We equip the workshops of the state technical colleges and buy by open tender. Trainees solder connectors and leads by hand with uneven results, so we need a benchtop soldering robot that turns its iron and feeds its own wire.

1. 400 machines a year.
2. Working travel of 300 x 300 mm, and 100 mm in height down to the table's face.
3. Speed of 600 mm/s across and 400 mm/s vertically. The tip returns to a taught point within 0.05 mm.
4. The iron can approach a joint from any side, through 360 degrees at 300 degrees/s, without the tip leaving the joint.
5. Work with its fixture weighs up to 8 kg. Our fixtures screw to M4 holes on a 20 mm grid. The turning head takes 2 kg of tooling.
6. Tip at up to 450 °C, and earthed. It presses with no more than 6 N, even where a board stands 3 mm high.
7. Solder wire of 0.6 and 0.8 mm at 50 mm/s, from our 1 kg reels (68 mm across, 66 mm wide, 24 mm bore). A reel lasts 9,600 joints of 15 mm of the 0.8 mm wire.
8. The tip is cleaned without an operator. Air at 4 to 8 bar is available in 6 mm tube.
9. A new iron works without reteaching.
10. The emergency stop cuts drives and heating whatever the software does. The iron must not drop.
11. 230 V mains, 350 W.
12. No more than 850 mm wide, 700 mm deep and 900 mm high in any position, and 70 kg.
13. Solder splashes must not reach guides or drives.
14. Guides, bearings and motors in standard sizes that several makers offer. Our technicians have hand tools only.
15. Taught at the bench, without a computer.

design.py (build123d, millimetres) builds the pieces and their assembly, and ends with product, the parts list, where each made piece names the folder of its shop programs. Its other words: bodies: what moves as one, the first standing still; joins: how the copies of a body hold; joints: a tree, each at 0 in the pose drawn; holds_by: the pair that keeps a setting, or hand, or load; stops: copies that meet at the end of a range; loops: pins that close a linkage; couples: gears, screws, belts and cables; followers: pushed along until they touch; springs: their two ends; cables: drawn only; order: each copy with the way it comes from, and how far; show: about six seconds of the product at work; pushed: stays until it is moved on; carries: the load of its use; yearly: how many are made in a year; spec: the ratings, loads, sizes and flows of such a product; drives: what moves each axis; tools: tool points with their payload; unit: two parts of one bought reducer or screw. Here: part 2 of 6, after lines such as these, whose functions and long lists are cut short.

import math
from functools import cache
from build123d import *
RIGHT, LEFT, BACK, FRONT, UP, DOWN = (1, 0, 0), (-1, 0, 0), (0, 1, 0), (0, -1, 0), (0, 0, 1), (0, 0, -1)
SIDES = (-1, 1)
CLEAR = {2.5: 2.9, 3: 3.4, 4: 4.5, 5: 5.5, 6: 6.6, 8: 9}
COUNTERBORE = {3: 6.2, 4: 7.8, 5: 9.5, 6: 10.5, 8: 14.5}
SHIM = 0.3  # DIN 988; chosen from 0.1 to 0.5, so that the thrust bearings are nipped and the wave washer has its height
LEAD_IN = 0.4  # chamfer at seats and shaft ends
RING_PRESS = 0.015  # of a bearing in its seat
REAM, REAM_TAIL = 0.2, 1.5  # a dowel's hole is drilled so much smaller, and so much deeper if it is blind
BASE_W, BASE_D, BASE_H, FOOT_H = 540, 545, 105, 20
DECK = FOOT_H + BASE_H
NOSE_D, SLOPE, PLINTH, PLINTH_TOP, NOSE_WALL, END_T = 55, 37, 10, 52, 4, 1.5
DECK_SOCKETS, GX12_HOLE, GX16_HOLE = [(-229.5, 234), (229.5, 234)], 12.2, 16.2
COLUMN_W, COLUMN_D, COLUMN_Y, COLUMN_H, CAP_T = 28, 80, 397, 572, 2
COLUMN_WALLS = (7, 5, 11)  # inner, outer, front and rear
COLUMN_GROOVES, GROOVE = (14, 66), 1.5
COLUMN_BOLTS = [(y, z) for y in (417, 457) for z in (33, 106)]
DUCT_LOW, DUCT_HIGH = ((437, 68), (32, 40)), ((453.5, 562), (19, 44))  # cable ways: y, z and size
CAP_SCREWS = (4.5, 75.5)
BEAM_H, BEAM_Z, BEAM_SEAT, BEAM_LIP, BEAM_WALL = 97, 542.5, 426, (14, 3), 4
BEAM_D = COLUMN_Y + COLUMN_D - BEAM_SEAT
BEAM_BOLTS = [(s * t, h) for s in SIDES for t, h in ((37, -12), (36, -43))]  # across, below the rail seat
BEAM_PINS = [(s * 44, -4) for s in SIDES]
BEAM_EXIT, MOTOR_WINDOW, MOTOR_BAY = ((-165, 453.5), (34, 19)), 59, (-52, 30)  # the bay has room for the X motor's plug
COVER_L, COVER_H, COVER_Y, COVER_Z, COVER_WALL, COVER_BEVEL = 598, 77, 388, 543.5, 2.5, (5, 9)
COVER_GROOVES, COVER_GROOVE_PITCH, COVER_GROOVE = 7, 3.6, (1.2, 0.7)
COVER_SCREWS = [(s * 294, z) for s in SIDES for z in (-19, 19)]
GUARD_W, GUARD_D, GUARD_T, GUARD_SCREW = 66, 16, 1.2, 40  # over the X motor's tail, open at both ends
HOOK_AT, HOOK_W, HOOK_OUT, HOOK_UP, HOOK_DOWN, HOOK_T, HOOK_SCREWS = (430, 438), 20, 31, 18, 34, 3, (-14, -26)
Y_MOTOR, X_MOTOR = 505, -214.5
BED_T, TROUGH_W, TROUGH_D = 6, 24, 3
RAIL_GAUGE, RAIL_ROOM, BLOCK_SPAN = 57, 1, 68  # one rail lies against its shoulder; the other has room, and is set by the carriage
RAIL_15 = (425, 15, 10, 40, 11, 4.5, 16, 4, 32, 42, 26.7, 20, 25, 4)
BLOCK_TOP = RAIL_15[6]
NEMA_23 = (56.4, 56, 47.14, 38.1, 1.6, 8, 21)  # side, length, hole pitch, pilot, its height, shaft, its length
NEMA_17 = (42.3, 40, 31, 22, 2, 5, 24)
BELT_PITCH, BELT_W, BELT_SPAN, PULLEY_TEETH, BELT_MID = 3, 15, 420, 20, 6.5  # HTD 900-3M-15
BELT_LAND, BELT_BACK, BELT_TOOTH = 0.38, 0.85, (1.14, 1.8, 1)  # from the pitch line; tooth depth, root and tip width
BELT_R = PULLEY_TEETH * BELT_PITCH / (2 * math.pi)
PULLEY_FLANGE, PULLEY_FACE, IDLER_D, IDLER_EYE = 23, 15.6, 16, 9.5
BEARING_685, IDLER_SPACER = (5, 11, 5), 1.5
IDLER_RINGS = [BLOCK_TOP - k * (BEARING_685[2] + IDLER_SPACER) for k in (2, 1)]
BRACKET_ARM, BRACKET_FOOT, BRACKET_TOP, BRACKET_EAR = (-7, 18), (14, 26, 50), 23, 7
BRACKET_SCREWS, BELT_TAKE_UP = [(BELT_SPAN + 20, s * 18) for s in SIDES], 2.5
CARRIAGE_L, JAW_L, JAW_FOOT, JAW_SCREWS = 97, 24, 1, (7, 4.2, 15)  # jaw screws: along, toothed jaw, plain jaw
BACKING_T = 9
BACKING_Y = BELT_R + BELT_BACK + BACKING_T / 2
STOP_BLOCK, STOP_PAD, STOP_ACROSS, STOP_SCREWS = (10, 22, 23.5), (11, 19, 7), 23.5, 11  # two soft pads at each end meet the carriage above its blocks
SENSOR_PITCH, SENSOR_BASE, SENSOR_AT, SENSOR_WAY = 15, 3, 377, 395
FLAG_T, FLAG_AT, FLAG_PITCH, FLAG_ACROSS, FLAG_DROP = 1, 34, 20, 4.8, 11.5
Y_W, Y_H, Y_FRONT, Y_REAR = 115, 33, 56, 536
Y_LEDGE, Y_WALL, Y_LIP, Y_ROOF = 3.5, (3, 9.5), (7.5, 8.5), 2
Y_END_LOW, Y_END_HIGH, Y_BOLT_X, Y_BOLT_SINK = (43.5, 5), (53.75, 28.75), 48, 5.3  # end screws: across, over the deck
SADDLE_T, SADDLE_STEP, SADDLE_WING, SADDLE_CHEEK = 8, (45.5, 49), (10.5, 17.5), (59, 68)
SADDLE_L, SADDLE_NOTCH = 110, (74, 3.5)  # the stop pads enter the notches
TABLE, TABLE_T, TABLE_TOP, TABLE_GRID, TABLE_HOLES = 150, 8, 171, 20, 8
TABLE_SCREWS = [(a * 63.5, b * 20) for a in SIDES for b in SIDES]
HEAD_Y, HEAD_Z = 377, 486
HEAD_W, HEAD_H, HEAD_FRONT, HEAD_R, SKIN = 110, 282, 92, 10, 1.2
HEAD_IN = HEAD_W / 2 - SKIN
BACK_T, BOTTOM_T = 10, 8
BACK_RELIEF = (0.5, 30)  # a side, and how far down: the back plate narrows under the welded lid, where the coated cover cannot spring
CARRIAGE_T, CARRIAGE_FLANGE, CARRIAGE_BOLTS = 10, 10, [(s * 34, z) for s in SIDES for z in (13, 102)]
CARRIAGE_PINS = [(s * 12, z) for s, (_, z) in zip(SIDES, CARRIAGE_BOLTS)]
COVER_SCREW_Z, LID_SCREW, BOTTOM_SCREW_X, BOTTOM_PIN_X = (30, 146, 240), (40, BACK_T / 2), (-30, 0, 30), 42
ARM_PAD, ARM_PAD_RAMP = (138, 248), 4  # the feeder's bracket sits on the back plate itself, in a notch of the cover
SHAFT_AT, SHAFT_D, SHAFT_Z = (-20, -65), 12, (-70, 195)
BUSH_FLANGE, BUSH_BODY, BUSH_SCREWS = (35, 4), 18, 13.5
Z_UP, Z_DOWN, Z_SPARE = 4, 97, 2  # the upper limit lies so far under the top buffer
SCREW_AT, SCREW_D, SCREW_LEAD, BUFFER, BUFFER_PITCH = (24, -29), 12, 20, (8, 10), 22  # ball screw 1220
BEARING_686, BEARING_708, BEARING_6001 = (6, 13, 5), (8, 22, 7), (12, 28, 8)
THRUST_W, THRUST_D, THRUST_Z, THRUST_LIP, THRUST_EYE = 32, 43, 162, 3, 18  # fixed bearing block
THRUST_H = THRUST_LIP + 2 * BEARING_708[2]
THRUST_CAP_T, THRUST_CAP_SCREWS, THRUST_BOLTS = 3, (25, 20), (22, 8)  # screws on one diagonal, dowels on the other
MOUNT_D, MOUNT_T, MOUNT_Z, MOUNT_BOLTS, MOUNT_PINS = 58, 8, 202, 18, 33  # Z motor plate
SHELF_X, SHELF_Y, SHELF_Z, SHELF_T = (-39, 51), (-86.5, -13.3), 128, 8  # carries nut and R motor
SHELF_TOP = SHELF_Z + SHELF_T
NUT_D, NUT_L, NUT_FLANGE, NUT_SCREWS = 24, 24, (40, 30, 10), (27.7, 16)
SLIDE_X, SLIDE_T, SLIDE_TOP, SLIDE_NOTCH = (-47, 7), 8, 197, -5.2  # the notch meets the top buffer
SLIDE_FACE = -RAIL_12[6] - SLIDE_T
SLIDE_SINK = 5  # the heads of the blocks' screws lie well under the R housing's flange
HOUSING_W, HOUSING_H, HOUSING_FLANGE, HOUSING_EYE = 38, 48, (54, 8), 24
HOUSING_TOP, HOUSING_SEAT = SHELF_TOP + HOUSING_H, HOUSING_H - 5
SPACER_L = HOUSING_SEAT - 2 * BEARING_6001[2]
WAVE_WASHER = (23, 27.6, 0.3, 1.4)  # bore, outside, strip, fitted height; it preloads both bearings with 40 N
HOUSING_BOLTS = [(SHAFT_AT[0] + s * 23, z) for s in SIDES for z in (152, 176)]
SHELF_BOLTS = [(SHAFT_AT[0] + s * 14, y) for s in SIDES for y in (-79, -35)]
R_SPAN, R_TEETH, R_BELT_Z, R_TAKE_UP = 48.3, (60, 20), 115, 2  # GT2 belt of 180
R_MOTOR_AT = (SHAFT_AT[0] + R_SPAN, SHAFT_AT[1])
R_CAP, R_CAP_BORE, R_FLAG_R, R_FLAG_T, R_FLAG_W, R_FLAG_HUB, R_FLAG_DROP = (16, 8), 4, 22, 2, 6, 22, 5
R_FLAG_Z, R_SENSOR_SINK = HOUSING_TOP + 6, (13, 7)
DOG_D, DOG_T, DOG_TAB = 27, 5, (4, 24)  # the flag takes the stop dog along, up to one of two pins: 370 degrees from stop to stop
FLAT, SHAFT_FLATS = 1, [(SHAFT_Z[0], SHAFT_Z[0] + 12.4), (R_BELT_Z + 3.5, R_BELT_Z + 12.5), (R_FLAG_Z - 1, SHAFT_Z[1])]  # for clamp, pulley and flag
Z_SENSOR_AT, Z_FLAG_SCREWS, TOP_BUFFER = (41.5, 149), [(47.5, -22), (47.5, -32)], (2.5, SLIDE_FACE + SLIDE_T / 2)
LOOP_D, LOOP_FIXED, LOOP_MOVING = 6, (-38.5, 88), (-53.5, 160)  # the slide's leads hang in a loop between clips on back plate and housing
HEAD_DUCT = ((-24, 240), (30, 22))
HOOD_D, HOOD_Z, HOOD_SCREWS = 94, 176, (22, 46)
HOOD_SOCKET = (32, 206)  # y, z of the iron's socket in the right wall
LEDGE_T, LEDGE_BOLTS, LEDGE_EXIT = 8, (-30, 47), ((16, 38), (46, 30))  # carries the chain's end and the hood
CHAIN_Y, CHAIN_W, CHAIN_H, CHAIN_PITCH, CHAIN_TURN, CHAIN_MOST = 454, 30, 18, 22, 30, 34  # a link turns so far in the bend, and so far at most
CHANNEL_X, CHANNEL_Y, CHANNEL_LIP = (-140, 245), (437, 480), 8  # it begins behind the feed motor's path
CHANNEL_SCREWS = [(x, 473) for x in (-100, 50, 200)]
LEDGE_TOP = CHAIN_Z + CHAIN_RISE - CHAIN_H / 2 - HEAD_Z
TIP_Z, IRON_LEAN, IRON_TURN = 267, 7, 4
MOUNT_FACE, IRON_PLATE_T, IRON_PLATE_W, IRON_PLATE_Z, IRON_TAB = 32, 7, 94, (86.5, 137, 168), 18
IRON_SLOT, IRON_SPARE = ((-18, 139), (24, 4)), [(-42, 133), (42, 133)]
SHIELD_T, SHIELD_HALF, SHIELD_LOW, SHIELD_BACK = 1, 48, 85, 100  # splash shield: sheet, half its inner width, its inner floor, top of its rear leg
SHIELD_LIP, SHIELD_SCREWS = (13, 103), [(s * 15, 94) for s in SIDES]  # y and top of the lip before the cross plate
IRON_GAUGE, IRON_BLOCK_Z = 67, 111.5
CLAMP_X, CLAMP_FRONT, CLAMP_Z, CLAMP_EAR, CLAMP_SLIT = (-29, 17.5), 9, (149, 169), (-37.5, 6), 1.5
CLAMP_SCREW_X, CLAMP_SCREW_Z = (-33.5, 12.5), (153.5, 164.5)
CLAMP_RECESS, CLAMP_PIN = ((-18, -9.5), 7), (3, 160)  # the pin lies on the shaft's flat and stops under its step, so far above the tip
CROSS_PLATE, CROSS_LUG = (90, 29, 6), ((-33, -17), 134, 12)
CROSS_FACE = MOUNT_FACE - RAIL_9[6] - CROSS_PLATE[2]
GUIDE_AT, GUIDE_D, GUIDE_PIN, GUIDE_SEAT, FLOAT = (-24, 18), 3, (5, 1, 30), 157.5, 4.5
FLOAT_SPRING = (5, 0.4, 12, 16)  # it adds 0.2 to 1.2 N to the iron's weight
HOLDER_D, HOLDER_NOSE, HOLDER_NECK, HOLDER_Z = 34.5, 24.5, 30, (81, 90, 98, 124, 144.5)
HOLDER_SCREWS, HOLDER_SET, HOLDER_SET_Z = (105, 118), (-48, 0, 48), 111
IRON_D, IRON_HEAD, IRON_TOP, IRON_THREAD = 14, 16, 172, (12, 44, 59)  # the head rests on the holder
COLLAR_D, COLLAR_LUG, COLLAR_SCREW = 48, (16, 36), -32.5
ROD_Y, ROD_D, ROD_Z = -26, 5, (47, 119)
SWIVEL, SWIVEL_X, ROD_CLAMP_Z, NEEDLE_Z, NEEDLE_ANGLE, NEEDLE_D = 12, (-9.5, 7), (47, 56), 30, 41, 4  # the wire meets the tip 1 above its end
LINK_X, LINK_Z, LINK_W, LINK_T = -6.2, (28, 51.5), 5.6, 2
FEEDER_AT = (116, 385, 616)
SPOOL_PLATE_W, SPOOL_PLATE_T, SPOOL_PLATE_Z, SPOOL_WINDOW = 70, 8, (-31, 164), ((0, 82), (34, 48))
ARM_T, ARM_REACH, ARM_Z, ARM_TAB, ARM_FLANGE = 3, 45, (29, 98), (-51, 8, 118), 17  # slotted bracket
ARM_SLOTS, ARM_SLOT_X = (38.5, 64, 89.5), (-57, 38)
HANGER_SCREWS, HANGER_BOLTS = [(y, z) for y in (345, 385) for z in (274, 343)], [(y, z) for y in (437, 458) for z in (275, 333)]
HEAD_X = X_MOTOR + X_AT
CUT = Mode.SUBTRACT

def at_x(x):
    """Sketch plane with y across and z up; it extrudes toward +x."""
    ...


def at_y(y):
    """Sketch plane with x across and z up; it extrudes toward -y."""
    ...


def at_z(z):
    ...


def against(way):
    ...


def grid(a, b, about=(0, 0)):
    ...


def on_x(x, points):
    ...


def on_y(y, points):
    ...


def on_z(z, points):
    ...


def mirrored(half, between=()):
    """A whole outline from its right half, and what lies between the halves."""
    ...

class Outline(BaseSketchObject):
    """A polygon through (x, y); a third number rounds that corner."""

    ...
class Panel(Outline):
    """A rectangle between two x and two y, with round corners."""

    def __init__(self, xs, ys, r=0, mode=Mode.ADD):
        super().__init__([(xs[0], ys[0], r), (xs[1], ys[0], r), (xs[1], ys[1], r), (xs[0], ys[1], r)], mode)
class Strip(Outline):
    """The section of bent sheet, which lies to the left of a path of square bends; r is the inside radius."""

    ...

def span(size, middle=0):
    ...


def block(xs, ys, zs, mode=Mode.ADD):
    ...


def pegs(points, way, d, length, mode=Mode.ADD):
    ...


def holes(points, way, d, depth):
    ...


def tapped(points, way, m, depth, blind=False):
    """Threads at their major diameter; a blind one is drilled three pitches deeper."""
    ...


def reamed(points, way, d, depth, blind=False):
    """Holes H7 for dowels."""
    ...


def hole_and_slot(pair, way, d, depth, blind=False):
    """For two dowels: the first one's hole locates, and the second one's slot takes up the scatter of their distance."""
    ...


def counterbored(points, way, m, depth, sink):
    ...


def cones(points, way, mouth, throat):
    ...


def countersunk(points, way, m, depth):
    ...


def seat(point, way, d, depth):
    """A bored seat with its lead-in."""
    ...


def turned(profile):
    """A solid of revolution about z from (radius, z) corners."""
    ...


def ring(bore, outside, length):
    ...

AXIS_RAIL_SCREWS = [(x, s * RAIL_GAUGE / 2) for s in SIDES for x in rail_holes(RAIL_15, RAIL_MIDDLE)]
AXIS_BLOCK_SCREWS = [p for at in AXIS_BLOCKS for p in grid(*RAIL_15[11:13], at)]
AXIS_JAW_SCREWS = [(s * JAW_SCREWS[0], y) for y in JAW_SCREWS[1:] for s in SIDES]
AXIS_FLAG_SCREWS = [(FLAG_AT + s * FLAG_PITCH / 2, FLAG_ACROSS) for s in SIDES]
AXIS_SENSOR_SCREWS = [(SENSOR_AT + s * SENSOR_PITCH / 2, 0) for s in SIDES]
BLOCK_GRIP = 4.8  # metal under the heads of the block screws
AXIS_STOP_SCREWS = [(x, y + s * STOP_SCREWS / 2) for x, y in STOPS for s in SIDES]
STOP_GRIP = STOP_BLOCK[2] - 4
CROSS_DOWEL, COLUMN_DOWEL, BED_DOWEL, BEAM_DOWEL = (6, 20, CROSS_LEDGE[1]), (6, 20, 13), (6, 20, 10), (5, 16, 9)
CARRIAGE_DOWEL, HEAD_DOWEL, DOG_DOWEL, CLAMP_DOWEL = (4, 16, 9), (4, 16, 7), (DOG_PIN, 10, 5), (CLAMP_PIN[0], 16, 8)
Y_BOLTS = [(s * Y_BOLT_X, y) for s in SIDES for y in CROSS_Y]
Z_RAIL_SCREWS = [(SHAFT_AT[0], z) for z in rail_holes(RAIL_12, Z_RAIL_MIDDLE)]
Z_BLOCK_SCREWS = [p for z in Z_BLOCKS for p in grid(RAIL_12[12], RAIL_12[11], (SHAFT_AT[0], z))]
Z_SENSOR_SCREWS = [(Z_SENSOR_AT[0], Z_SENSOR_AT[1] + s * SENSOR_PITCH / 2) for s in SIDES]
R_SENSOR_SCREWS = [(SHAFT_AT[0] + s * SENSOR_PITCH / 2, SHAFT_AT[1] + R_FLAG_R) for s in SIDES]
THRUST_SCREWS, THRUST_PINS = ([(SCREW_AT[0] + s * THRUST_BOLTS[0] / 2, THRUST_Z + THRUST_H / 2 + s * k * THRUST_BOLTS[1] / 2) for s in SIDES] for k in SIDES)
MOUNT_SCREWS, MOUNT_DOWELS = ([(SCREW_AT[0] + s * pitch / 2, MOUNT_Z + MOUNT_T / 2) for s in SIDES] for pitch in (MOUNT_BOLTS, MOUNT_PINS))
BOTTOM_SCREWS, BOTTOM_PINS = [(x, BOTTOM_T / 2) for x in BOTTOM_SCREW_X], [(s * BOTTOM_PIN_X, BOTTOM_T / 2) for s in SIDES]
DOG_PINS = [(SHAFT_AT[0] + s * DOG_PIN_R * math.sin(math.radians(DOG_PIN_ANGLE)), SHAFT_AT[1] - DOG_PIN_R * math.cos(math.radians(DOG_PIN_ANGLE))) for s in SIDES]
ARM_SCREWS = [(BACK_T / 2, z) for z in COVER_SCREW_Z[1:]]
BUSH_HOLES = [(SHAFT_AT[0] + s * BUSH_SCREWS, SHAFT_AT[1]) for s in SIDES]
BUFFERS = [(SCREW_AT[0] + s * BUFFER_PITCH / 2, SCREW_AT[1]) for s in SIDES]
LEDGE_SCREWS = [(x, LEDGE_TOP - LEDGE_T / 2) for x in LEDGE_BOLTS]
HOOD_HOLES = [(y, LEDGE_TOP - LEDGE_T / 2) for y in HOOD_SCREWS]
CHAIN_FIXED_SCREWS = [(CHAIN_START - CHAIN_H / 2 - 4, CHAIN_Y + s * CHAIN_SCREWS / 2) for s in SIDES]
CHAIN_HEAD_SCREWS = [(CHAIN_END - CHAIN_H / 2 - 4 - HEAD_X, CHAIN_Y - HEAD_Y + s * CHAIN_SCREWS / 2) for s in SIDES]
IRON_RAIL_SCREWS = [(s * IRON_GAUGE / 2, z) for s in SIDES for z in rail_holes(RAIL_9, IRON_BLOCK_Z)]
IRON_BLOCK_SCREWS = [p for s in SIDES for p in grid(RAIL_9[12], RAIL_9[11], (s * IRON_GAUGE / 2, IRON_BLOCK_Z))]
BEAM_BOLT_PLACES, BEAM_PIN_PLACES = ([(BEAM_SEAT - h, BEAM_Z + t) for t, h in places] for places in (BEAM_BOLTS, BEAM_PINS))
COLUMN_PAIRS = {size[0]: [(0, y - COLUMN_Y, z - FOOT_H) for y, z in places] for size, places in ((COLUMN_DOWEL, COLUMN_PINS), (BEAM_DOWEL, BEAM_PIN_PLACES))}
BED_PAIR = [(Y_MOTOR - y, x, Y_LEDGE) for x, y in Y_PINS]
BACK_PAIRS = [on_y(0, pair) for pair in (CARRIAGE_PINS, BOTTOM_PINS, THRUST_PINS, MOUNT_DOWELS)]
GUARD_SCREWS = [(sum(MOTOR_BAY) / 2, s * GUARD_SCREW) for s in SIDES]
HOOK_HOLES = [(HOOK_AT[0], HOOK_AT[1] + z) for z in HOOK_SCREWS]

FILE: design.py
# ================================================================ bridge
def column_section():
    """Inner face on x = 0, outward toward +x: outline and void."""
    inner, outer, end = COLUMN_WALLS
    grooves = [p for y in COLUMN_GROOVES[::-1] for p in ((0, y + GROOVE / 2), (GROOVE, y + GROOVE / 2), (GROOVE, y - GROOVE / 2), (0, y - GROOVE / 2))]
    return [(0, 0), (COLUMN_W, 0), (COLUMN_W, COLUMN_D), (0, COLUMN_D), *grooves], [[(inner, end), (COLUMN_W - outer, end), (COLUMN_W - outer, COLUMN_D - end), (inner, COLUMN_D - end)]]


def column(hung):
    """hung: the holes in the outer face for what hangs there."""
    outline, voids = column_section()
    own = lambda points: [(y - COLUMN_Y, z - FOOT_H) for y, z in points]
    with BuildPart() as post:
        with BuildSketch():
            Outline(outline)
            Outline(voids[0], CUT)
        extrude(amount=COLUMN_H)
        with BuildSketch(at_x(0)):
            for at, size in (DUCT_LOW, DUCT_HIGH):
                with Locations(*own([at])):
                    RectangleRounded(*size, 8)
        extrude(amount=COLUMN_WALLS[0], mode=CUT)
        counterbored(on_x(COLUMN_W, own(COLUMN_BOLTS)), LEFT, 8, COLUMN_W, COLUMN_W - COLUMN_WALLS[0])
        counterbored(on_x(COLUMN_W, own(BEAM_BOLT_PLACES)), LEFT, 6, COLUMN_W, COLUMN_W - COLUMN_WALLS[0])
        for d, pair in COLUMN_PAIRS.items():
            hole_and_slot(pair, RIGHT, d, COLUMN_WALLS[0])
        tapped([(x - BASE_W / 2, 0, COVER_Z + z - FOOT_H) for x, z in COVER_SCREWS if x > 0], BACK, 4, 14, blind=True)
        tapped([(COLUMN_W / 2, y, COLUMN_H) for y in CAP_SCREWS], DOWN, 3, 5, blind=True)
        tapped(on_x(COLUMN_W, own(hung)), LEFT, 4, COLUMN_WALLS[1])
    return post.part


def make_right_column():
    return column(HOOK_HOLES)


def make_left_column():
    with BuildPart() as post:
        add(mirror(column(HANGER_BOLTS), Plane.YZ, mode=Mode.PRIVATE))
    return post.part


def make_column_cap():
    with BuildPart() as cap:
        with BuildSketch():
            Panel(span(COLUMN_W), (0, COLUMN_D), 1)
        extrude(amount=CAP_T)
        holes([(0, y, 0) for y in CAP_SCREWS], UP, CLEAR[3], CAP_T)
    return cap.part


def axis_holes():
    """What the beam and the Y bed both have in their webs."""
    holes([(0, 0, 0)], DOWN, NEMA_23[3] + 0.1, BED_T)
    tapped(on_z(0, AXIS_RAIL_SCREWS), DOWN, 3, BED_T)
    tapped(on_z(0, grid(NEMA_23[2], NEMA_23[2]) + BRACKET_SCREWS + AXIS_STOP_SCREWS), DOWN, 4, BED_T)
    tapped(on_z(-TROUGH_D, AXIS_SENSOR_SCREWS), DOWN, 3, BED_T - TROUGH_D)
    holes([(SENSOR_WAY, 0, -TROUGH_D)], DOWN, 7, BED_T - TROUGH_D)


SHOULDERS = (-(RAIL_GAUGE + RAIL_15[1]) / 2, (RAIL_GAUGE + RAIL_15[1]) / 2 + RAIL_ROOM)


def rail_seats(top, stock):
    """From one shoulder, through the trough, to the other."""
    left, right = SHOULDERS[0] + stock, SHOULDERS[1] - stock
    return [(right, top), (right, stock), *mirrored([(TROUGH_W / 2, stock), (TROUGH_W / 2, -TROUGH_D)]), (left, stock), (left, top)]


def beam_section(stock=0):
    half, room, rear = BEAM_H / 2, BEAM_H / 2 - BEAM_WALL, BEAM_WALL - BEAM_D
    outline = mirrored([(half, -BEAM_D), (half, BEAM_LIP[0]), (half - BEAM_LIP[1], BEAM_LIP[0]), (half - BEAM_LIP[1], 2)], rail_seats(2, stock))
    void = mirrored([(30.5, rear), (30.5, -37), (room, -37), (room, -18), (31.5, -18), (31.5, -BED_T)])  # with four screw bosses
    return outline, [void]


def make_beam():
    outline, voids = beam_section()
    ends = span(BASE_W, -X_MOTOR)
    own = lambda points: [(x - X_MOTOR, BEAM_SEAT - y) for x, y in points]
    with BuildPart() as beam:
        with BuildSketch(at_x(ends[0])):
            Outline(outline)
            Outline(voids[0], CUT)
        extrude(amount=BASE_W)
        axis_holes()
        with BuildSketch(at_z(-BEAM_D)):
            Panel(MOTOR_BAY, span(MOTOR_WINDOW), 4.5)
        extrude(amount=BEAM_WALL, mode=CUT)
        with BuildSketch(at_y(BEAM_H / 2)):
            with Locations(*own([BEAM_EXIT[0]])):
                RectangleRounded(*BEAM_EXIT[1], 8)
        extrude(amount=BEAM_WALL, mode=CUT)
        for end, way in zip(ends, (RIGHT, LEFT)):
            tapped(on_x(end, BEAM_BOLTS), way, 6, 15, blind=True)
            reamed(on_x(end, BEAM_PINS), way, BEAM_DOWEL[0], BEAM_DOWEL[2] + REAM_TAIL)
        tapped(on_z(-BEAM_D, GUARD_SCREWS), UP, 3, 6, blind=True)
        tapped(on_y(BEAM_H / 2, own(CHANNEL_SCREWS)), FRONT, 3, 6, blind=True)
        tapped(on_y(BEAM_H / 2, own(CHAIN_FIXED_SCREWS[:1])), FRONT, 3, BEAM_WALL)
        tapped(on_y(BEAM_H / 2, own(CHAIN_FIXED_SCREWS[1:])), FRONT, 3, BEAM_WALL)
    return beam.part


def cover_section():
    """Depth from the face, and height."""
    half, deep, (back, down) = COVER_H / 2, COLUMN_Y - COVER_Y, COVER_BEVEL
    wide, sunk = COVER_GROOVE
    grooves = [p for k in range(COVER_GROOVES) for z in [(k - (COVER_GROOVES - 1) / 2) * COVER_GROOVE_PITCH] for p in ((0, z - wide / 2), (sunk, z - wide / 2), (sunk, z + wide / 2), (0, z + wide / 2))]
    rib = span(8, COVER_SCREWS[1][1])
    upper = [(0, half - down), (back, half), (deep, half), (deep, half - COVER_WALL), (back + 1.5, half - COVER_WALL), (COVER_WALL, half - down - 0.5), (COVER_WALL, rib[1]), (deep, rib[1]), (deep, rib[0]), (COVER_WALL, rib[0])]
    return [*grooves, *upper, *[(y, -z) for y, z in upper[::-1]]]


def make_beam_cover():
    with BuildPart() as cover:
        with BuildSketch(Plane.YZ):
            Outline(cover_section())
        extrude(amount=COVER_L / 2, both=True)
        holes(on_y(0, COVER_SCREWS), BACK, CLEAR[4], COLUMN_Y - COVER_Y)
    return cover.part


def make_motor_guard():
    half, end = GUARD_W / 2, GUARD_SCREW + 6
    with BuildPart() as guard:
        with BuildSketch(at_x(MOTOR_BAY[0])):
            Strip([(-end, 0), (-half, 0), (-half, GUARD_D), (half, GUARD_D), (half, 0), (end, 0)], GUARD_T)
        extrude(amount=MOTOR_BAY[1] - MOTOR_BAY[0])
        holes(on_z(0, GUARD_SCREWS), UP, CLEAR[3], GUARD_T)
    return guard.part


def make_hook():
    with BuildPart() as hook:
        with BuildSketch(at_y(HOOK_W / 2)):
            Strip([(HOOK_T, -HOOK_DOWN), (HOOK_T, -HOOK_T / 2), (HOOK_OUT, -HOOK_T / 2), (HOOK_OUT, HOOK_UP)], HOOK_T)
        extrude(amount=HOOK_W)
        fillet(hook.edges().filter_by(Axis.X).group_by(Axis.Z)[-1], 8)
        holes([(0, 0, z) for z in HOOK_SCREWS], RIGHT, CLEAR[4], HOOK_T)
    return hook.part


def make_chain_channel():
    with BuildPart() as channel:
        with BuildSketch(at_x(CHANNEL_X[0])):
            Strip([(CHANNEL_Y[0], 0), (CHANNEL_Y[1], 0), (CHANNEL_Y[1], CHANNEL_LIP)], SKIN)
        extrude(amount=CHANNEL_X[1] - CHANNEL_X[0])
        holes(on_z(0, CHANNEL_SCREWS + CHAIN_FIXED_SCREWS), UP, CLEAR[3], SKIN)
    return channel.part


# ================================================================ belt axes
def bed_section(stock=0):
    half = Y_W / 2
    return mirrored([(half, -BED_T - stock), (half, Y_WALL[1]), (half - Y_WALL[0], Y_WALL[1]), (half - Y_WALL[0], Y_LEDGE)], rail_seats(Y_LEDGE, stock))


Y_ENDS = (Y_MOTOR - Y_REAR + END_T, Y_MOTOR - Y_FRONT - END_T)


def make_y_bed():
    with BuildPart() as bed:
        with BuildSketch(at_x(Y_ENDS[0])):
            Outline(bed_section())
        extrude(amount=Y_ENDS[1] - Y_ENDS[0])
        axis_holes()
        counterbored([(Y_MOTOR - y, x, Y_LEDGE) for x, y in Y_BOLTS], DOWN, 5, Y_LEDGE + BED_T, Y_BOLT_SINK)
        hole_and_slot(BED_PAIR, DOWN, BED_DOWEL[0], Y_LEDGE + BED_T)
        for end, way in zip(Y_ENDS, (RIGHT, LEFT)):
            tapped([(end, s * Y_END_LOW[0], Y_END_LOW[1] - BED_T) for s in SIDES], way, 4, 8, blind=True)
    return bed.part


def roof_section():
    half, top = Y_W / 2, Y_H - BED_T
    return mirrored([(half - Y_LIP[0], top - Y_ROOF), (half - Y_LIP[0], top - Y_LIP[1]), (half, top - Y_LIP[1]), (half, top - 1), (half - 1, top)])


def make_y_cover():
    with BuildPart() as roof:
        with BuildSketch(at_x(Y_ENDS[0])):
            Outline(roof_section())
        extrude(amount=Y_ENDS[1] - Y_ENDS[0])
        for end, way in zip(Y_ENDS, (RIGHT, LEFT)):
            tapped([(end, s * Y_END_HIGH[0], Y_END_HIGH[1] - BED_T) for s in SIDES], way, 3, 8, blind=True)
    return roof.part


def make_y_end_plate():
    with BuildPart() as plate:
        with BuildSketch(at_y(END_T)):
            Panel(span(Y_W), (0, Y_H), 2)
        extrude(amount=END_T)
        for (x, z), m in ((Y_END_LOW, 4), (Y_END_HIGH, 3)):
            holes([(s * x, 0, z) for s in SIDES], BACK, CLEAR[m], END_T)
    return plate.part


def carriage_holes(t):
    """For the four blocks, the belt jaws and the flag, in a plate of that thickness."""
    counterbored(on_z(BLOCK_TOP + t, AXIS_BLOCK_SCREWS + AXIS_JAW_SCREWS), DOWN, 3, t, t - BLOCK_GRIP)
    tapped(on_z(BLOCK_TOP + t, AXIS_FLAG_SCREWS), DOWN, 3, t)


SADDLE_TOP = TABLE_TOP - TABLE_T - DECK - BED_T


def saddle_section(stock=0):
    (drop, step), (under, over), (inner, outer), top = SADDLE_STEP, SADDLE_WING, SADDLE_CHEEK, BLOCK_TOP + SADDLE_T
    return mirrored([(drop, BLOCK_TOP - stock), (drop, under), (outer, under), (outer, SADDLE_TOP + stock), (inner, SADDLE_TOP + stock), (inner, over), (step, over), (step, top)])


def make_saddle():
    with BuildPart() as saddle:
        with BuildSketch(Plane.YZ):
            Outline(saddle_section())
        extrude(amount=SADDLE_L / 2, both=True)
        with BuildSketch(at_z(BLOCK_TOP)):
            for s in SIDES:
                Panel((s * CARRIAGE_L / 2, s * SADDLE_L), span(SADDLE_NOTCH[0]), SADDLE_NOTCH[1])
        extrude(amount=SADDLE_T, mode=CUT)
        carriage_holes(SADDLE_T)
        tapped([(y, x, SADDLE_TOP) for x, y in TABLE_SCREWS], DOWN, 4, 10, blind=True)
    return saddle.part


def make_table():
    with BuildPart() as table:
        with BuildSketch():
            RectangleRounded(TABLE, TABLE, 4)
        extrude(amount=TABLE_T)
        with Locations((0, 0, TABLE_T)), GridLocations(TABLE_GRID, TABLE_GRID, TABLE_HOLES, TABLE_HOLES):
            Hole(4 / 2)  # M4
        counterbored(on_z(TABLE_T, TABLE_SCREWS), DOWN, 4, TABLE_T, 4.2)
    return table.part


CARRIAGE_FACE = BEAM_SEAT - HEAD_Y - BACK_T


def carriage_section(stock=0):
    (a, b), (c, d) = (span(CARRIAGE_FLANGE, HEAD_Z + z - BEAM_Z) for _, z in CARRIAGE_BOLTS[:2])
    back, web, face = BLOCK_TOP - stock, BLOCK_TOP + CARRIAGE_T, CARRIAGE_FACE + stock
    return [(a, back), (d, back), (d, face), (c, face), (c, web), (b, web), (b, face), (a, face)]


def make_x_carriage():
    with BuildPart() as carriage:
        with BuildSketch(Plane.YZ):
            Outline(carriage_section())
        extrude(amount=CARRIAGE_L / 2, both=True)
        carriage_holes(CARRIAGE_FACE - BLOCK_TOP)
        tapped([(x, HEAD_Z + z - BEAM_Z, CARRIAGE_FACE) for x, z in CARRIAGE_BOLTS], DOWN, 5, 13, blind=True)
        reamed([(x, HEAD_Z + z - BEAM_Z, CARRIAGE_FACE) for x, z in CARRIAGE_PINS], DOWN, *CARRIAGE_DOWEL[::2], blind=True)
    return carriage.part


def make_idler_bracket():
    (nose, arm), (near, far, wide) = BRACKET_ARM, BRACKET_FOOT
    with BuildPart() as bracket:
        with BuildSketch():
            Outline([(nose, -arm / 2, 4), (near, -arm / 2, 4.5), (near, -wide / 2), (far, -wide / 2), (far, wide / 2), (near, wide / 2), (near, arm / 2, 4.5), (nose, arm / 2, 4)])
        extrude(amount=BRACKET_TOP)
        block((nose, near), span(wide), (0, BLOCK_TOP), CUT)
        for s in SIDES:
            block((near, far), (s * (arm / 2 + 4.5), s * wide / 2), (BRACKET_EAR, BRACKET_TOP), CUT)
        with BuildSketch():
            with Locations(*[(x - BELT_SPAN, y) for x, y in BRACKET_SCREWS]):
                SlotCenterToCenter(BELT_TAKE_UP, CLEAR[4])
        extrude(amount=BRACKET_EAR, mode=CUT)
        tapped([(0, 0, BRACKET_TOP)], DOWN, 5, BRACKET_TOP - BLOCK_TOP)
    return bracket.part


def make_idler():
    bore, tread, flange, face = (BEARING_685[1] - RING_PRESS) / 2, IDLER_D / 2, PULLEY_FLANGE / 2, PULLEY_FACE / 2
    low, high = (IDLER_RINGS[0] + BEARING_685[2] - BELT_MID, IDLER_RINGS[1] - BELT_MID)
    return turned([(bore + 0.3, -face - 1), (flange, -face - 1), (flange, -face), (tread, -face), (tread, face), (flange, face), (flange, face + 1), (bore + 0.3, face + 1), (bore, face + 0.7),
                   (bore, high), (IDLER_EYE / 2, high), (IDLER_EYE / 2, low), (bore, low), (bore, -face - 0.7)])


JAW_FACE, JAW_GROOVE = BELT_R - BELT_LAND + 0.1, (1.5, 1.3)  # the belt and its teeth are squeezed, so that it has no play


def make_belt_jaw():
    face, (wide, deep) = JAW_FACE, JAW_GROOVE
    with BuildPart() as jaw:
        with BuildSketch(at_z(JAW_FOOT)):
            Panel(span(JAW_L), (0, face))
            with Locations((0, face)), GridLocations(BELT_PITCH, 1, JAW_L // BELT_PITCH, 1):
                SlotOverall(2 * deep, wide, rotation=90, mode=CUT)
        extrude(amount=BLOCK_TOP - JAW_FOOT)
        tapped(on_z(BLOCK_TOP, AXIS_JAW_SCREWS[:2]), DOWN, 3, 9, blind=True)
    return jaw.part


def make_belt_backing():
    with BuildPart() as backing:
        block(span(JAW_L), span(BACKING_T, BACKING_Y), (JAW_FOOT, BLOCK_TOP))
        tapped(on_z(BLOCK_TOP, AXIS_JAW_SCREWS[2:]), DOWN, 3, 9, blind=True)
    return backing.part


def make_axis_flag():
    width = FLAG_ACROSS + 3
    with BuildPart() as flag:
        with BuildSketch(at_x(-4)):
            Strip([(width, 0), (-FLAG_T / 2, 0), (-FLAG_T / 2, -FLAG_DROP)], FLAG_T)
        extrude(amount=8)
        block(span(FLAG_PITCH + 7), (1.5 * FLAG_T, width), (-FLAG_T, 0))
        holes([(s * FLAG_PITCH / 2, FLAG_ACROSS, 0) for s in SIDES], DOWN, CLEAR[3], FLAG_T)
    return flag.part

def make_stop_block():
    length, wide, high = STOP_BLOCK
    with BuildPart() as stop:
        block(span(length), span(wide), (0, high))
        counterbored([(0, s * STOP_SCREWS / 2, high) for s in SIDES], DOWN, 4, high, high - STOP_GRIP)
    return stop.part


def make_stop_pad():
    with BuildPart() as pad:
        block((0, STOP_PAD[0]), span(STOP_PAD[1]), (-STOP_PAD[2], 0))
    return pad.part


# ================================================================ head
def make_back_plate():
    top, (low, high), edge, (ease, drop) = HEAD_H - SKIN, ARM_PAD, HEAD_W / 2, BACK_RELIEF
    with BuildPart() as plate:
        with BuildSketch(at_y(BACK_T)):
            Outline([(-HEAD_IN, 0), (HEAD_IN, 0), (HEAD_IN, low, 6.5), (edge, low + ARM_PAD_RAMP), (edge, high - ARM_PAD_RAMP), (HEAD_IN, high, 6.5),
                     *mirrored([(HEAD_IN, top - drop), (HEAD_IN - ease, top)])])
            with Locations(HEAD_DUCT[0]):
                RectangleRounded(*HEAD_DUCT[1], 8, mode=CUT)
        extrude(amount=BACK_T)
        counterbored(on_y(0, CARRIAGE_BOLTS), BACK, 5, BACK_T, 5.3)
        counterbored(on_y(0, LEDGE_SCREWS), BACK, 4, BACK_T, 4.2)
        holes(on_y(0, BOTTOM_SCREWS + THRUST_SCREWS + MOUNT_SCREWS), BACK, CLEAR[4], BACK_T)
        for pair in BACK_PAIRS:
            hole_and_slot(pair, BACK, HEAD_DOWEL[0], BACK_T)
        tapped(on_y(0, [*Z_RAIL_SCREWS, *Z_SENSOR_SCREWS, LOOP_FIXED]), BACK, 3, BACK_T)
        holes([(x, 0, BEAM_Z - HEAD_Z + z) for x, z in AXIS_JAW_SCREWS], BACK, 7, BACK_T)  # the X belt's jaws are undone through these
        tapped([(-HEAD_IN, BACK_T / 2, z) for z in COVER_SCREW_Z], RIGHT, 3, 8, blind=True)
        tapped([(HEAD_IN, BACK_T / 2, COVER_SCREW_Z[0])], LEFT, 3, 8, blind=True)
        tapped(on_z(top, [LID_SCREW]), DOWN, 3, 8, blind=True)
        tapped(on_x(edge, ARM_SCREWS), LEFT, 4, 10.5, blind=True)
    return plate.part


def head_plan(gap, rear):
    """The room inside the head cover, less a gap."""
    half, front, r = HEAD_IN - gap, SKIN + gap - HEAD_FRONT, HEAD_R - SKIN - gap
    return [(-half, front, r), (half, front, r), (half, rear), (-half, rear)]


def make_bottom_plate():
    with BuildPart() as plate:
        with BuildSketch():
            Outline(head_plan(0.3, 0))
        extrude(amount=BOTTOM_T)
        holes([(*SHAFT_AT, BOTTOM_T)], DOWN, BUSH_FLANGE[0] + 1, BUSH_FLANGE[1])
        holes([(*SHAFT_AT, BOTTOM_T)], DOWN, BUSH_BODY + 0.5, BOTTOM_T)
        seat((*SCREW_AT, BOTTOM_T), DOWN, BEARING_686[1] - RING_PRESS, BEARING_686[2])
        holes([(*SCREW_AT, BOTTOM_T)], DOWN, 10, BOTTOM_T)
        holes(on_z(0, BUSH_HOLES + BUFFERS), UP, CLEAR[3], BOTTOM_T)
        tapped(on_y(0, BOTTOM_SCREWS), FRONT, 4, 11.5, blind=True)
        reamed(on_y(0, BOTTOM_PINS), FRONT, HEAD_DOWEL[0], HEAD_DOWEL[2] + REAM_TAIL)
    return plate.part


def make_guide_bush():
    bore, body, flange, step = SHAFT_D / 2 + 0.04, BUSH_BODY / 2, BUSH_FLANGE[0] / 2, BOTTOM_T - BUSH_FLANGE[1]
    with BuildPart() as bush:
        add(turned([(bore + LEAD_IN, 0), (body - LEAD_IN, 0), (body, LEAD_IN), (body, step), (flange, step), (flange, BOTTOM_T), (bore + LEAD_IN, BOTTOM_T), (bore, BOTTOM_T - LEAD_IN), (bore, LEAD_IN)]))
        tapped([(s * BUSH_SCREWS, 0, BOTTOM_T) for s in SIDES], DOWN, 3, BUSH_FLANGE[1])
    return bush.part


def make_thrust_block():  # origin on the ball screw
    own = lambda points: [(x - SCREW_AT[0], -SCREW_AT[1], z - THRUST_Z) for x, z in points]
    with BuildPart() as housing:
        block(span(THRUST_W), (-THRUST_D - SCREW_AT[1], -SCREW_AT[1]), (0, THRUST_H))
        seat((0, 0, THRUST_H), DOWN, BEARING_708[1], THRUST_H - THRUST_LIP + SHIM)
        holes([(0, 0, 0)], UP, THRUST_EYE, THRUST_H)
        tapped(on_z(THRUST_H, grid(*THRUST_CAP_SCREWS)), DOWN, 3, 8, blind=True)
        tapped(own(THRUST_SCREWS), FRONT, 4, 11.5, blind=True)
        reamed(own(THRUST_PINS), FRONT, HEAD_DOWEL[0], HEAD_DOWEL[2] + REAM_TAIL)
    return housing.part


def make_thrust_cap():
    with BuildPart() as cap:
        with BuildSketch():
            RectangleRounded(THRUST_W + 1, 2 * (THRUST_D + SCREW_AT[1]), 2)
            Circle(THRUST_EYE / 2, mode=CUT)
        extrude(amount=THRUST_CAP_T)
        holes(on_z(0, grid(*THRUST_CAP_SCREWS)), UP, CLEAR[3], THRUST_CAP_T)
    return cap.part


def make_z_motor_plate():
    x, y = NEMA_23[0] / 2, MOUNT_D / 2
    with BuildPart() as plate:
        with BuildSketch():
            Outline([(-x, -y, 5), (x, -y, 5), (x, y), (-x, y)])
        extrude(amount=MOUNT_T)
        seat((0, 0, MOUNT_T), DOWN, NEMA_23[3] + 0.1, MOUNT_T)
        tapped(on_z(MOUNT_T, grid(NEMA_23[2], NEMA_23[2])), DOWN, 4, MOUNT_T)
        countersunk([(TOP_BUFFER[0] - SCREW_AT[0], TOP_BUFFER[1] - SCREW_AT[1], MOUNT_T)], DOWN, 3, MOUNT_T)
        tapped([(s * MOUNT_BOLTS / 2, y, MOUNT_T / 2) for s in SIDES], FRONT, 4, 7.5, blind=True)
        reamed([(s * MOUNT_PINS / 2, y, MOUNT_T / 2) for s in SIDES], FRONT, HEAD_DOWEL[0], HEAD_DOWEL[2] + REAM_TAIL)
    return plate.part


def make_z_slide():
    (left, right), step = SLIDE_X, MOUNT_Z - BUFFER[1] - Z_UP - Z_SPARE
    with BuildPart() as slide:
        with BuildSketch(at_y(SLIDE_FACE + SLIDE_T)):
            Outline([(left, SHELF_TOP), (right, SHELF_TOP), (right, step), (SLIDE_NOTCH, step, 3.5), (SLIDE_NOTCH, SLIDE_TOP), (left, SLIDE_TOP)])
        extrude(amount=SLIDE_T)
        counterbored(on_y(SLIDE_FACE, Z_BLOCK_SCREWS), BACK, 3, SLIDE_T, SLIDE_SINK)
        tapped(on_y(SLIDE_FACE, HOUSING_BOLTS), BACK, 4, SLIDE_T)
    return slide.part


def housing_section(stock=0):
    half, wide, rear = HOUSING_W / 2, HOUSING_FLANGE[0] / 2, SLIDE_FACE - SHAFT_AT[1]
    return mirrored([(half - 3, -half), (half, 3 - half), (half, rear - HOUSING_FLANGE[1]), (wide, rear - HOUSING_FLANGE[1]), (wide, rear + stock)])


def make_r_housing():  # origin on the shaft
    rear = SLIDE_FACE - SHAFT_AT[1]
    own = lambda points: [(x - SHAFT_AT[0], y - SHAFT_AT[1]) for x, y in points]
    with BuildPart() as housing:
        with BuildSketch():
            Outline(housing_section())
        extrude(amount=HOUSING_H)
        holes([(0, 0, 0)], UP, HOUSING_EYE, HOUSING_H)
        seat((0, 0, 0), UP, BEARING_6001[1], HOUSING_SEAT + WAVE_WASHER[3] + SHIM)  # the lower bearing stands on the shelf, and the wave washer presses on the upper
        block(span(HOUSING_W), span(R_SENSOR_SINK[0], R_FLAG_R), (HOUSING_H - R_SENSOR_SINK[1], HOUSING_H), CUT)
        holes([(x - SHAFT_AT[0], rear, z - SHELF_TOP) for x, z in HOUSING_BOLTS], FRONT, CLEAR[4], HOUSING_FLANGE[1])
        tapped(on_z(0, own(SHELF_BOLTS)), UP, 4, 9.5, blind=True)
        tapped(on_z(HOUSING_H - R_SENSOR_SINK[1], own(R_SENSOR_SCREWS)), DOWN, 3, 6, blind=True)
        tapped([(-HOUSING_W / 2, LOOP_MOVING[0] - SHAFT_AT[1], LOOP_MOVING[1] - SHELF_TOP)], RIGHT, 3, 5, blind=True)
        reamed(on_z(HOUSING_H, own(DOG_PINS)), DOWN, *DOG_DOWEL[::2], blind=True)
    return housing.part


def make_z_shelf():
    with BuildPart() as shelf:
        with BuildSketch():
            Outline([(SHELF_X[0], SHELF_Y[0], 6), (SHELF_X[1], SHELF_Y[0], 6), (SHELF_X[1], SHELF_Y[1]), (SHELF_X[0], SHELF_Y[1])])
            with Locations(R_MOTOR_AT):  # the slots set the belt's tension
                SlotCenterToCenter(R_TAKE_UP, NEMA_17[3] + 0.2, mode=CUT)
                with GridLocations(NEMA_17[2], NEMA_17[2], 2, 2):
                    SlotCenterToCenter(R_TAKE_UP, CLEAR[3], mode=CUT)
        extrude(amount=SHELF_T)
        holes([(*SHAFT_AT, 0)], UP, HOUSING_EYE, SHELF_T)
        holes([(*SCREW_AT, 0)], UP, NUT_D + 0.2, SHELF_T)
        holes(on_z(0, SHELF_BOLTS), UP, CLEAR[4], SHELF_T)
        tapped(on_z(0, grid(*NUT_SCREWS, SCREW_AT)), UP, 4, SHELF_T)
        tapped(on_z(0, Z_FLAG_SCREWS), UP, 3, SHELF_T)
    return shelf.part


CLIP_GROOVE = (11.5, 1.1)  # DIN 471, 12 mm


def make_shaft():
    r, length, groove = SHAFT_D / 2, SHAFT_Z[1] - SHAFT_Z[0], SHELF_TOP - SHAFT_Z[0]
    with BuildPart() as shaft:
        add(turned([(0, 0), (r - 0.6, 0), (r, 0.6), (r, groove - CLIP_GROOVE[1]), (CLIP_GROOVE[0] / 2, groove - CLIP_GROOVE[1]), (CLIP_GROOVE[0] / 2, groove), (r, groove), (r, length - 0.6), (r - 0.6, length), (0, length)]))
        for ends in SHAFT_FLATS:
            block(span(SHAFT_D), (-r, FLAT - r), [z - SHAFT_Z[0] for z in ends], CUT)
        tapped([(0, 0, length)], DOWN, 5, 10, blind=True)
    return shaft.part


def make_shaft_cap():  # its screw clamps the two bearings
    bore, (d, h) = SHAFT_D / 2 + 0.05, R_CAP
    return turned([(bore + LEAD_IN, 0), (d / 2, 0), (d / 2, h), (CLEAR[5] / 2, h), (CLEAR[5] / 2, R_CAP_BORE), (bore, R_CAP_BORE), (bore, LEAD_IN)])


def make_shaft_spacer():  # between the inner rings
    return ring(SHAFT_D + 0.2, R_CAP[0], SPACER_L)


def make_flag_spacer():  # the stop dog turns on it
    return ring(SHAFT_D + 0.2, R_CAP[0], R_FLAG_Z - SHELF_TOP - HOUSING_SEAT)


def make_stop_dog():
    with BuildPart() as dog:
        with BuildSketch():
            Circle(DOG_D / 2)
            Panel(span(DOG_TAB[0]), (-DOG_TAB[1], 0))
        extrude(amount=DOG_T)
        holes([(0, 0, 0)], UP, R_CAP[0] + 0.2, DOG_T)
    return dog.part


def make_r_flag():  # it is in the sensor once, in the middle of the range
    reach = R_FLAG_R - R_FLAG_T / 2
    with BuildPart() as flag:
        with BuildSketch(at_x(-R_FLAG_W / 2)):
            Strip([(0, 0), (reach, 0), (reach, -R_FLAG_DROP)], R_FLAG_T)
        extrude(amount=R_FLAG_W)
        pegs([(0, 0, 0)], UP, R_FLAG_HUB, R_FLAG_T)
        with BuildSketch():
            Circle(SHAFT_D / 2 + 0.05)
            Panel(span(2 * SHAFT_D), (-SHAFT_D, FLAT - SHAFT_D / 2 - 0.05), mode=CUT)
        extrude(amount=R_FLAG_T, mode=CUT)
    return flag.part


def make_z_flag():
    x, rear = Z_SENSOR_AT[0] - FLAG_T / 2, SHELF_Y[1] - 3
    with BuildPart() as flag:
        with BuildSketch(at_y(rear)):
            Strip([(x, 12), (x, 0), (SHELF_X[1], 0)], FLAG_T)
        extrude(amount=20)
        block((x, x + FLAG_T), (rear, -7), (4, 12))
        holes(on_z(0, Z_FLAG_SCREWS), UP, CLEAR[3], FLAG_T)
    return flag.part


def coil(spring, fitted):
    return ring(spring[0] - 2 * spring[1], spring[0], fitted)


def make_head_cover():
    half = HEAD_W / 2
    with BuildPart() as cover:
        with BuildSketch():
            Strip([(-half, BACK_T), (-half, -HEAD_FRONT), (half, -HEAD_FRONT), (half, BACK_T)], SKIN, HEAD_R - SKIN)
        extrude(amount=HEAD_H)
        holes([(-half, BACK_T / 2, z) for z in COVER_SCREW_Z], RIGHT, CLEAR[3], SKIN)
        holes([(half, BACK_T / 2, COVER_SCREW_Z[0])], LEFT, CLEAR[3], SKIN)
        block((HEAD_IN, half), (-1.5, BACK_T), (ARM_PAD[0] - 1, ARM_PAD[1] + 1), CUT)
    return cover.part


def make_head_lid():
    with BuildPart() as lid:
        with BuildSketch():
            Outline(head_plan(0, BACK_T))
        extrude(amount=SKIN)
        holes(on_z(0, [LID_SCREW]), UP, CLEAR[3], SKIN)
    return lid.part


def make_chain_ledge():
    with BuildPart() as ledge:
        with BuildSketch():
            Panel(span(2 * HEAD_IN), (BACK_T, BACK_T + HOOD_D - 5))
            with Locations(LEDGE_EXIT[0]):  # the feeder's cables leave here
                RectangleRounded(*LEDGE_EXIT[1], 8, mode=CUT)
        extrude(amount=LEDGE_T)
        tapped([(x, BACK_T, LEDGE_T / 2) for x in LEDGE_BOLTS], BACK, 4, 7.5, blind=True)
        tapped(on_z(LEDGE_T, CHAIN_HEAD_SCREWS), DOWN, 3, LEDGE_T)
        for s in SIDES:
            tapped([(s * HEAD_IN, y, LEDGE_T / 2) for y in HOOD_SCREWS], (-s, 0, 0), 3, 6, blind=True)
    return ledge.part


def make_hood():
    half, front, rear, bend = HEAD_W / 2, BACK_T + 0.3, BACK_T + HOOD_D, 2 * SKIN
    with BuildPart() as hood:
        with BuildSketch(at_y(rear - bend - 0.5)):
            Strip([(half, HOOD_Z), (half, HEAD_H), (-half, HEAD_H), (-half, HOOD_Z)], SKIN)
        extrude(amount=rear - bend - 0.5 - front)
        with BuildSketch(at_x(bend + 0.5 - half)):
            Strip([(rear, HOOD_Z), (rear, HEAD_H), (front, HEAD_H)], SKIN)
        extrude(amount=HEAD_W - 2 * bend - 1)
        block((HEAD_IN, half), span(CHAIN_W + 4, CHAIN_Y - HEAD_Y), (HOOD_Z, LEDGE_TOP + CHAIN_H + 3), CUT)
        holes(on_x(-half, HOOD_HOLES), RIGHT, CLEAR[3], HEAD_W)
        holes(on_x(half, [HOOD_SOCKET]), LEFT, GX16_HOLE, SKIN)
    return hood.part


# ================================================================ iron mount
SHAFT_WAY = (0, math.sin(math.radians(IRON_LEAN)), math.cos(math.radians(IRON_LEAN)))  # the R axis in the iron's frame
CLAMP_PIN_AT = tuple(Vector(SHAFT_WAY) * CLAMP_PIN[1] + Vector(0, -SHAFT_WAY[2], SHAFT_WAY[1]) * (SHAFT_D / 2 - FLAT + CLAMP_PIN[0] / 2))
CLAMP_SLIT_Y = round(sum(CLAMP_Z) / 2 * math.tan(math.radians(IRON_LEAN)), 1)


def make_shaft_clamp():
    low = CLAMP_Z[0] - 3
    with BuildPart() as clamp:
        block(CLAMP_X, (CLAMP_FRONT, MOUNT_FACE), CLAMP_Z)
        block((CLAMP_EAR[0], CLAMP_X[0]), (MOUNT_FACE - CLAMP_EAR[1], MOUNT_FACE), CLAMP_Z)
        block(CLAMP_RECESS[0], (CLAMP_FRONT, CLAMP_FRONT + CLAMP_RECESS[1]), CLAMP_Z, CUT)
        holes([tuple(low * v for v in SHAFT_WAY)], SHAFT_WAY, SHAFT_D, 30)
        cones([tuple((CLAMP_Z[1] + 2.5) * v for v in SHAFT_WAY)], against(SHAFT_WAY), SHAFT_D + 5, SHAFT_D)
        reamed([(CLAMP_X[1], *CLAMP_PIN_AT[1:])], LEFT, CLAMP_PIN[0], CLAMP_X[1] - CLAMP_RECESS[0][1])
        block((0, CLAMP_X[1]), span(CLAMP_SLIT, CLAMP_SLIT_Y), CLAMP_Z, CUT)
        holes([(x, MOUNT_FACE, z) for x in CLAMP_SCREW_X for z in CLAMP_SCREW_Z], FRONT, CLEAR[4], MOUNT_FACE)
        counterbored([(*GUIDE_AT, CLAMP_Z[1])], DOWN, 3, CLAMP_Z[1] - CLAMP_Z[0], CLAMP_Z[1] - GUIDE_SEAT)
    return clamp.part


def make_mount_plate():
    half, (low, step, top) = IRON_PLATE_W / 2, IRON_PLATE_Z
    with BuildPart() as plate:
        with BuildSketch(at_y(IRON_PLATE_T)):
            Outline([(-half, low, 4), (half, low, 4), (half, step, 4), (IRON_TAB, step, 3.5), (IRON_TAB, top, 4), (-half, top, 4)])
            with Locations(IRON_SLOT[0]):
                SlotOverall(*IRON_SLOT[1], mode=CUT)
        extrude(amount=IRON_PLATE_T)
        tapped(on_y(0, IRON_RAIL_SCREWS + IRON_SPARE + SHIELD_SCREWS), BACK, 3, IRON_PLATE_T)
        tapped([(x, 0, z) for x in CLAMP_SCREW_X for z in CLAMP_SCREW_Z], BACK, 4, IRON_PLATE_T)
    return plate.part


def make_splash_shield():  # a tray under the float's rails, cut out round the collar
    (front, lip), rear, relief = SHIELD_LIP, MOUNT_FACE + IRON_PLATE_T, 1.5 * SHIELD_T
    with BuildPart() as shield:
        with BuildSketch(at_x(relief - SHIELD_HALF)):
            Strip([(rear, SHIELD_BACK), (rear, SHIELD_LOW), (front, SHIELD_LOW), (front, lip)], SHIELD_T)
        extrude(amount=2 * (SHIELD_HALF - relief))
        with BuildSketch(at_y(rear - relief)):
            Strip([(SHIELD_HALF, IRON_PLATE_Z[1]), (SHIELD_HALF, SHIELD_LOW), (-SHIELD_HALF, SHIELD_LOW), (-SHIELD_HALF, IRON_PLATE_Z[1])], SHIELD_T)
        extrude(amount=rear - front - 2 * relief)
        holes([(0, 0, SHIELD_LOW - 2 * SHIELD_T)], UP, COLLAR_D + 4, lip - SHIELD_LOW + 4 * SHIELD_T)
        holes(on_y(rear, SHIELD_SCREWS), BACK, CLEAR[3], SHIELD_T)
    return shield.part


CROSS_REAR = CROSS_FACE + CROSS_PLATE[2]
CROSS_TOP = IRON_BLOCK_Z + CROSS_PLATE[1] / 2


def make_cross_plate():
    (lug_x, lug_top, lug_d), half, low = CROSS_LUG, CROSS_PLATE[0] / 2, CROSS_TOP - CROSS_PLATE[1]
    with BuildPart() as plate:
        with BuildSketch(at_y(CROSS_REAR)):
            Outline([(-half, low, 3), (half, low, 3), (half, CROSS_TOP, 3), (lug_x[1], CROSS_TOP, 2.2), (lug_x[1], lug_top), (lug_x[0], lug_top), (lug_x[0], CROSS_TOP, 2.2), (-half, CROSS_TOP, 3)])
        extrude(amount=CROSS_PLATE[2])
        block(lug_x, (CROSS_REAR - lug_d, CROSS_REAR), (CROSS_TOP, lug_top))
        counterbored(on_y(CROSS_FACE, IRON_BLOCK_SCREWS), BACK, 3, CROSS_PLATE[2], 2.5)
        holes([(0, CROSS_FACE, z) for z in HOLDER_SCREWS], BACK, CLEAR[3], CROSS_PLATE[2])
        holes([(*GUIDE_AT, lug_top)], DOWN, GUIDE_D + 0.1, lug_top - CROSS_TOP - 1)
        tapped([(GUIDE_AT[0], CROSS_REAR - lug_d, (CROSS_TOP + lug_top) / 2)], BACK, 3, GUIDE_AT[1] - CROSS_REAR + lug_d)
    return plate.part


FLOAT_FITTED = CLAMP_Z[0] - CROSS_LUG[1]


def make_float_spring():
    return coil(FLOAT_SPRING, FLOAT_FITTED)


def radial(angle):
    """Outward from the iron, measured from the front."""
    return (math.sin(math.radians(angle)), -math.cos(math.radians(angle)), 0)


def make_iron_holder():
    bore, r, neck, (end, collar, low, high, top) = IRON_D / 2, HOLDER_D / 2, HOLDER_NECK / 2 - 0.02, HOLDER_Z
    notch = lambda z: [(r, z - 0.5), (r - 0.5, z - 0.5), (r - 0.5, z + 0.5), (r, z + 0.5)]
    with BuildPart() as holder:
        add(turned([(bore, end), (neck - LEAD_IN, end), (neck, end + LEAD_IN), (neck, collar), (r, collar), *notch(low), *notch(high - 1), (r, high), (HOLDER_NOSE / 2, top), (bore + LEAD_IN, top), (bore, top - LEAD_IN)]))
        block(span(HOLDER_D), (CROSS_FACE, r), (collar, top), CUT)
        tapped([(0, CROSS_FACE, z) for z in HOLDER_SCREWS], FRONT, 3, CROSS_FACE)
        for angle in HOLDER_SET:
            tapped([(0, 0, HOLDER_SET_Z)], radial(angle), 4, r + 1)
        holes([(0, 2 - r, HOLDER_SET_Z)], FRONT, COUNTERBORE[4], 3)
    return holder.part


COLLAR_H = HOLDER_Z[1] - HOLDER_Z[0]


def make_collar():
    wide, reach = COLLAR_LUG
    with BuildPart() as collar:
        with BuildSketch() as plan:
            Circle(COLLAR_D / 2)
            Panel(span(wide), (-reach, 0))
            fillet([v for v in plan.vertices() if -reach < v.Y < 0], 3.5)
        extrude(amount=COLLAR_H)
        seat((0, 0, COLLAR_H), DOWN, HOLDER_NECK, COLLAR_H)
        holes([(0, ROD_Y, 0)], UP, ROD_D, COLLAR_H)  # reamed H7, so that the slit lug closes on the rod
        block(span(CLAMP_SLIT), (-reach, ROD_Y), (0, COLLAR_H), CUT)
        holes([(0, COLLAR_SCREW, COLLAR_H / 2)], RIGHT, CLEAR[3], wide / 2)
        tapped([(0, COLLAR_SCREW, COLLAR_H / 2)], LEFT, 3, wide / 2)
        tapped([(0, 0, COLLAR_H / 2)], LEFT, 4, COLLAR_D / 2)
    return collar.part


def make_needle_rod():
    r, length = ROD_D / 2, ROD_Z[1] - ROD_Z[0]
    return turned([(0, 0), (r - LEAD_IN, 0), (r, LEAD_IN), (r, length - LEAD_IN), (r - LEAD_IN, length), (0, length)])


def make_rod_clamp():
    with BuildPart() as clamp:
        block(SWIVEL_X, span(SWIVEL), ROD_CLAMP_Z)
        holes([(0, 0, ROD_CLAMP_Z[0])], UP, ROD_D + 0.1, SWIVEL)
        tapped([(0, 0, LINK_Z[1])], RIGHT, 3, SWIVEL_X[1])
        tapped([(LINK_X, -SWIVEL / 2, LINK_Z[1])], BACK, 2.5, SWIVEL)
    return clamp.part


NEEDLE_WAY = (0, -math.sin(math.radians(NEEDLE_ANGLE)), math.cos(math.radians(NEEDLE_ANGLE)))


def make_needle_clamp():
    half, bevel = SWIVEL / 2, 4
    with BuildPart() as clamp:
        with BuildSketch(at_x(SWIVEL_X[0])):
            Outline([(-half, -half), (half - bevel, -half), (half, bevel - half), (half, half), (bevel - half, half), (-half, half - bevel)])
        extrude(amount=SWIVEL_X[1] - SWIVEL_X[0])
        holes([tuple(-SWIVEL * v for v in NEEDLE_WAY)], NEEDLE_WAY, NEEDLE_D + 0.1, 2 * SWIVEL)
        tapped([(0, 0, 0)], RIGHT, 3, SWIVEL_X[1])
        tapped([(LINK_X, -half, LINK_Z[0] - NEEDLE_Z)], BACK, 2.5, 7, blind=True)
    return clamp.part


def make_needle_link():
    with BuildPart() as link:
        with BuildSketch(at_y(0)):
            with Locations((0, sum(LINK_Z) / 2)):
                SlotCenterToCenter(LINK_Z[1] - LINK_Z[0], LINK_W, rotation=90)
        extrude(amount=LINK_T)
        holes([(0, 0, z) for z in LINK_Z], FRONT, CLEAR[2.5], LINK_T)
    return link.part


# ================================================================ feeder
ARM_ROOT = HEAD_X + HEAD_W / 2 - FEEDER_AT[0]


def make_feeder_bracket():
    rear, (tab, low, high) = SPOOL_PLATE_T + ARM_T, ARM_TAB
    with BuildPart() as arm:
        with BuildSketch(at_z(low)):
            Strip([(tab - 5, rear), (ARM_ROOT, rear), (ARM_ROOT, rear - ARM_T - ARM_FLANGE)], ARM_T)
        extrude(amount=high - low)
        with BuildSketch(at_y(rear)):
            Outline([(tab - 5, low), (tab, low, 4), (tab, ARM_Z[0], 4), (ARM_REACH, ARM_Z[0], 4), (ARM_REACH, ARM_Z[1], 4), (tab, ARM_Z[1], 4), (tab, high, 4), (tab - 5, high)])
        extrude(amount=ARM_T)
        with BuildSketch(at_y(rear)):
            with Locations(*[(sum(ARM_SLOT_X) / 2, z) for z in ARM_SLOTS]):
                SlotCenterToCenter(ARM_SLOT_X[1] - ARM_SLOT_X[0], CLEAR[4])
        extrude(amount=ARM_T, mode=CUT)
        holes([(ARM_ROOT, HEAD_Y + y - FEEDER_AT[1], HEAD_Z + z - FEEDER_AT[2]) for y, z in ARM_SCREWS], RIGHT, CLEAR[4], ARM_T)
    return arm.part
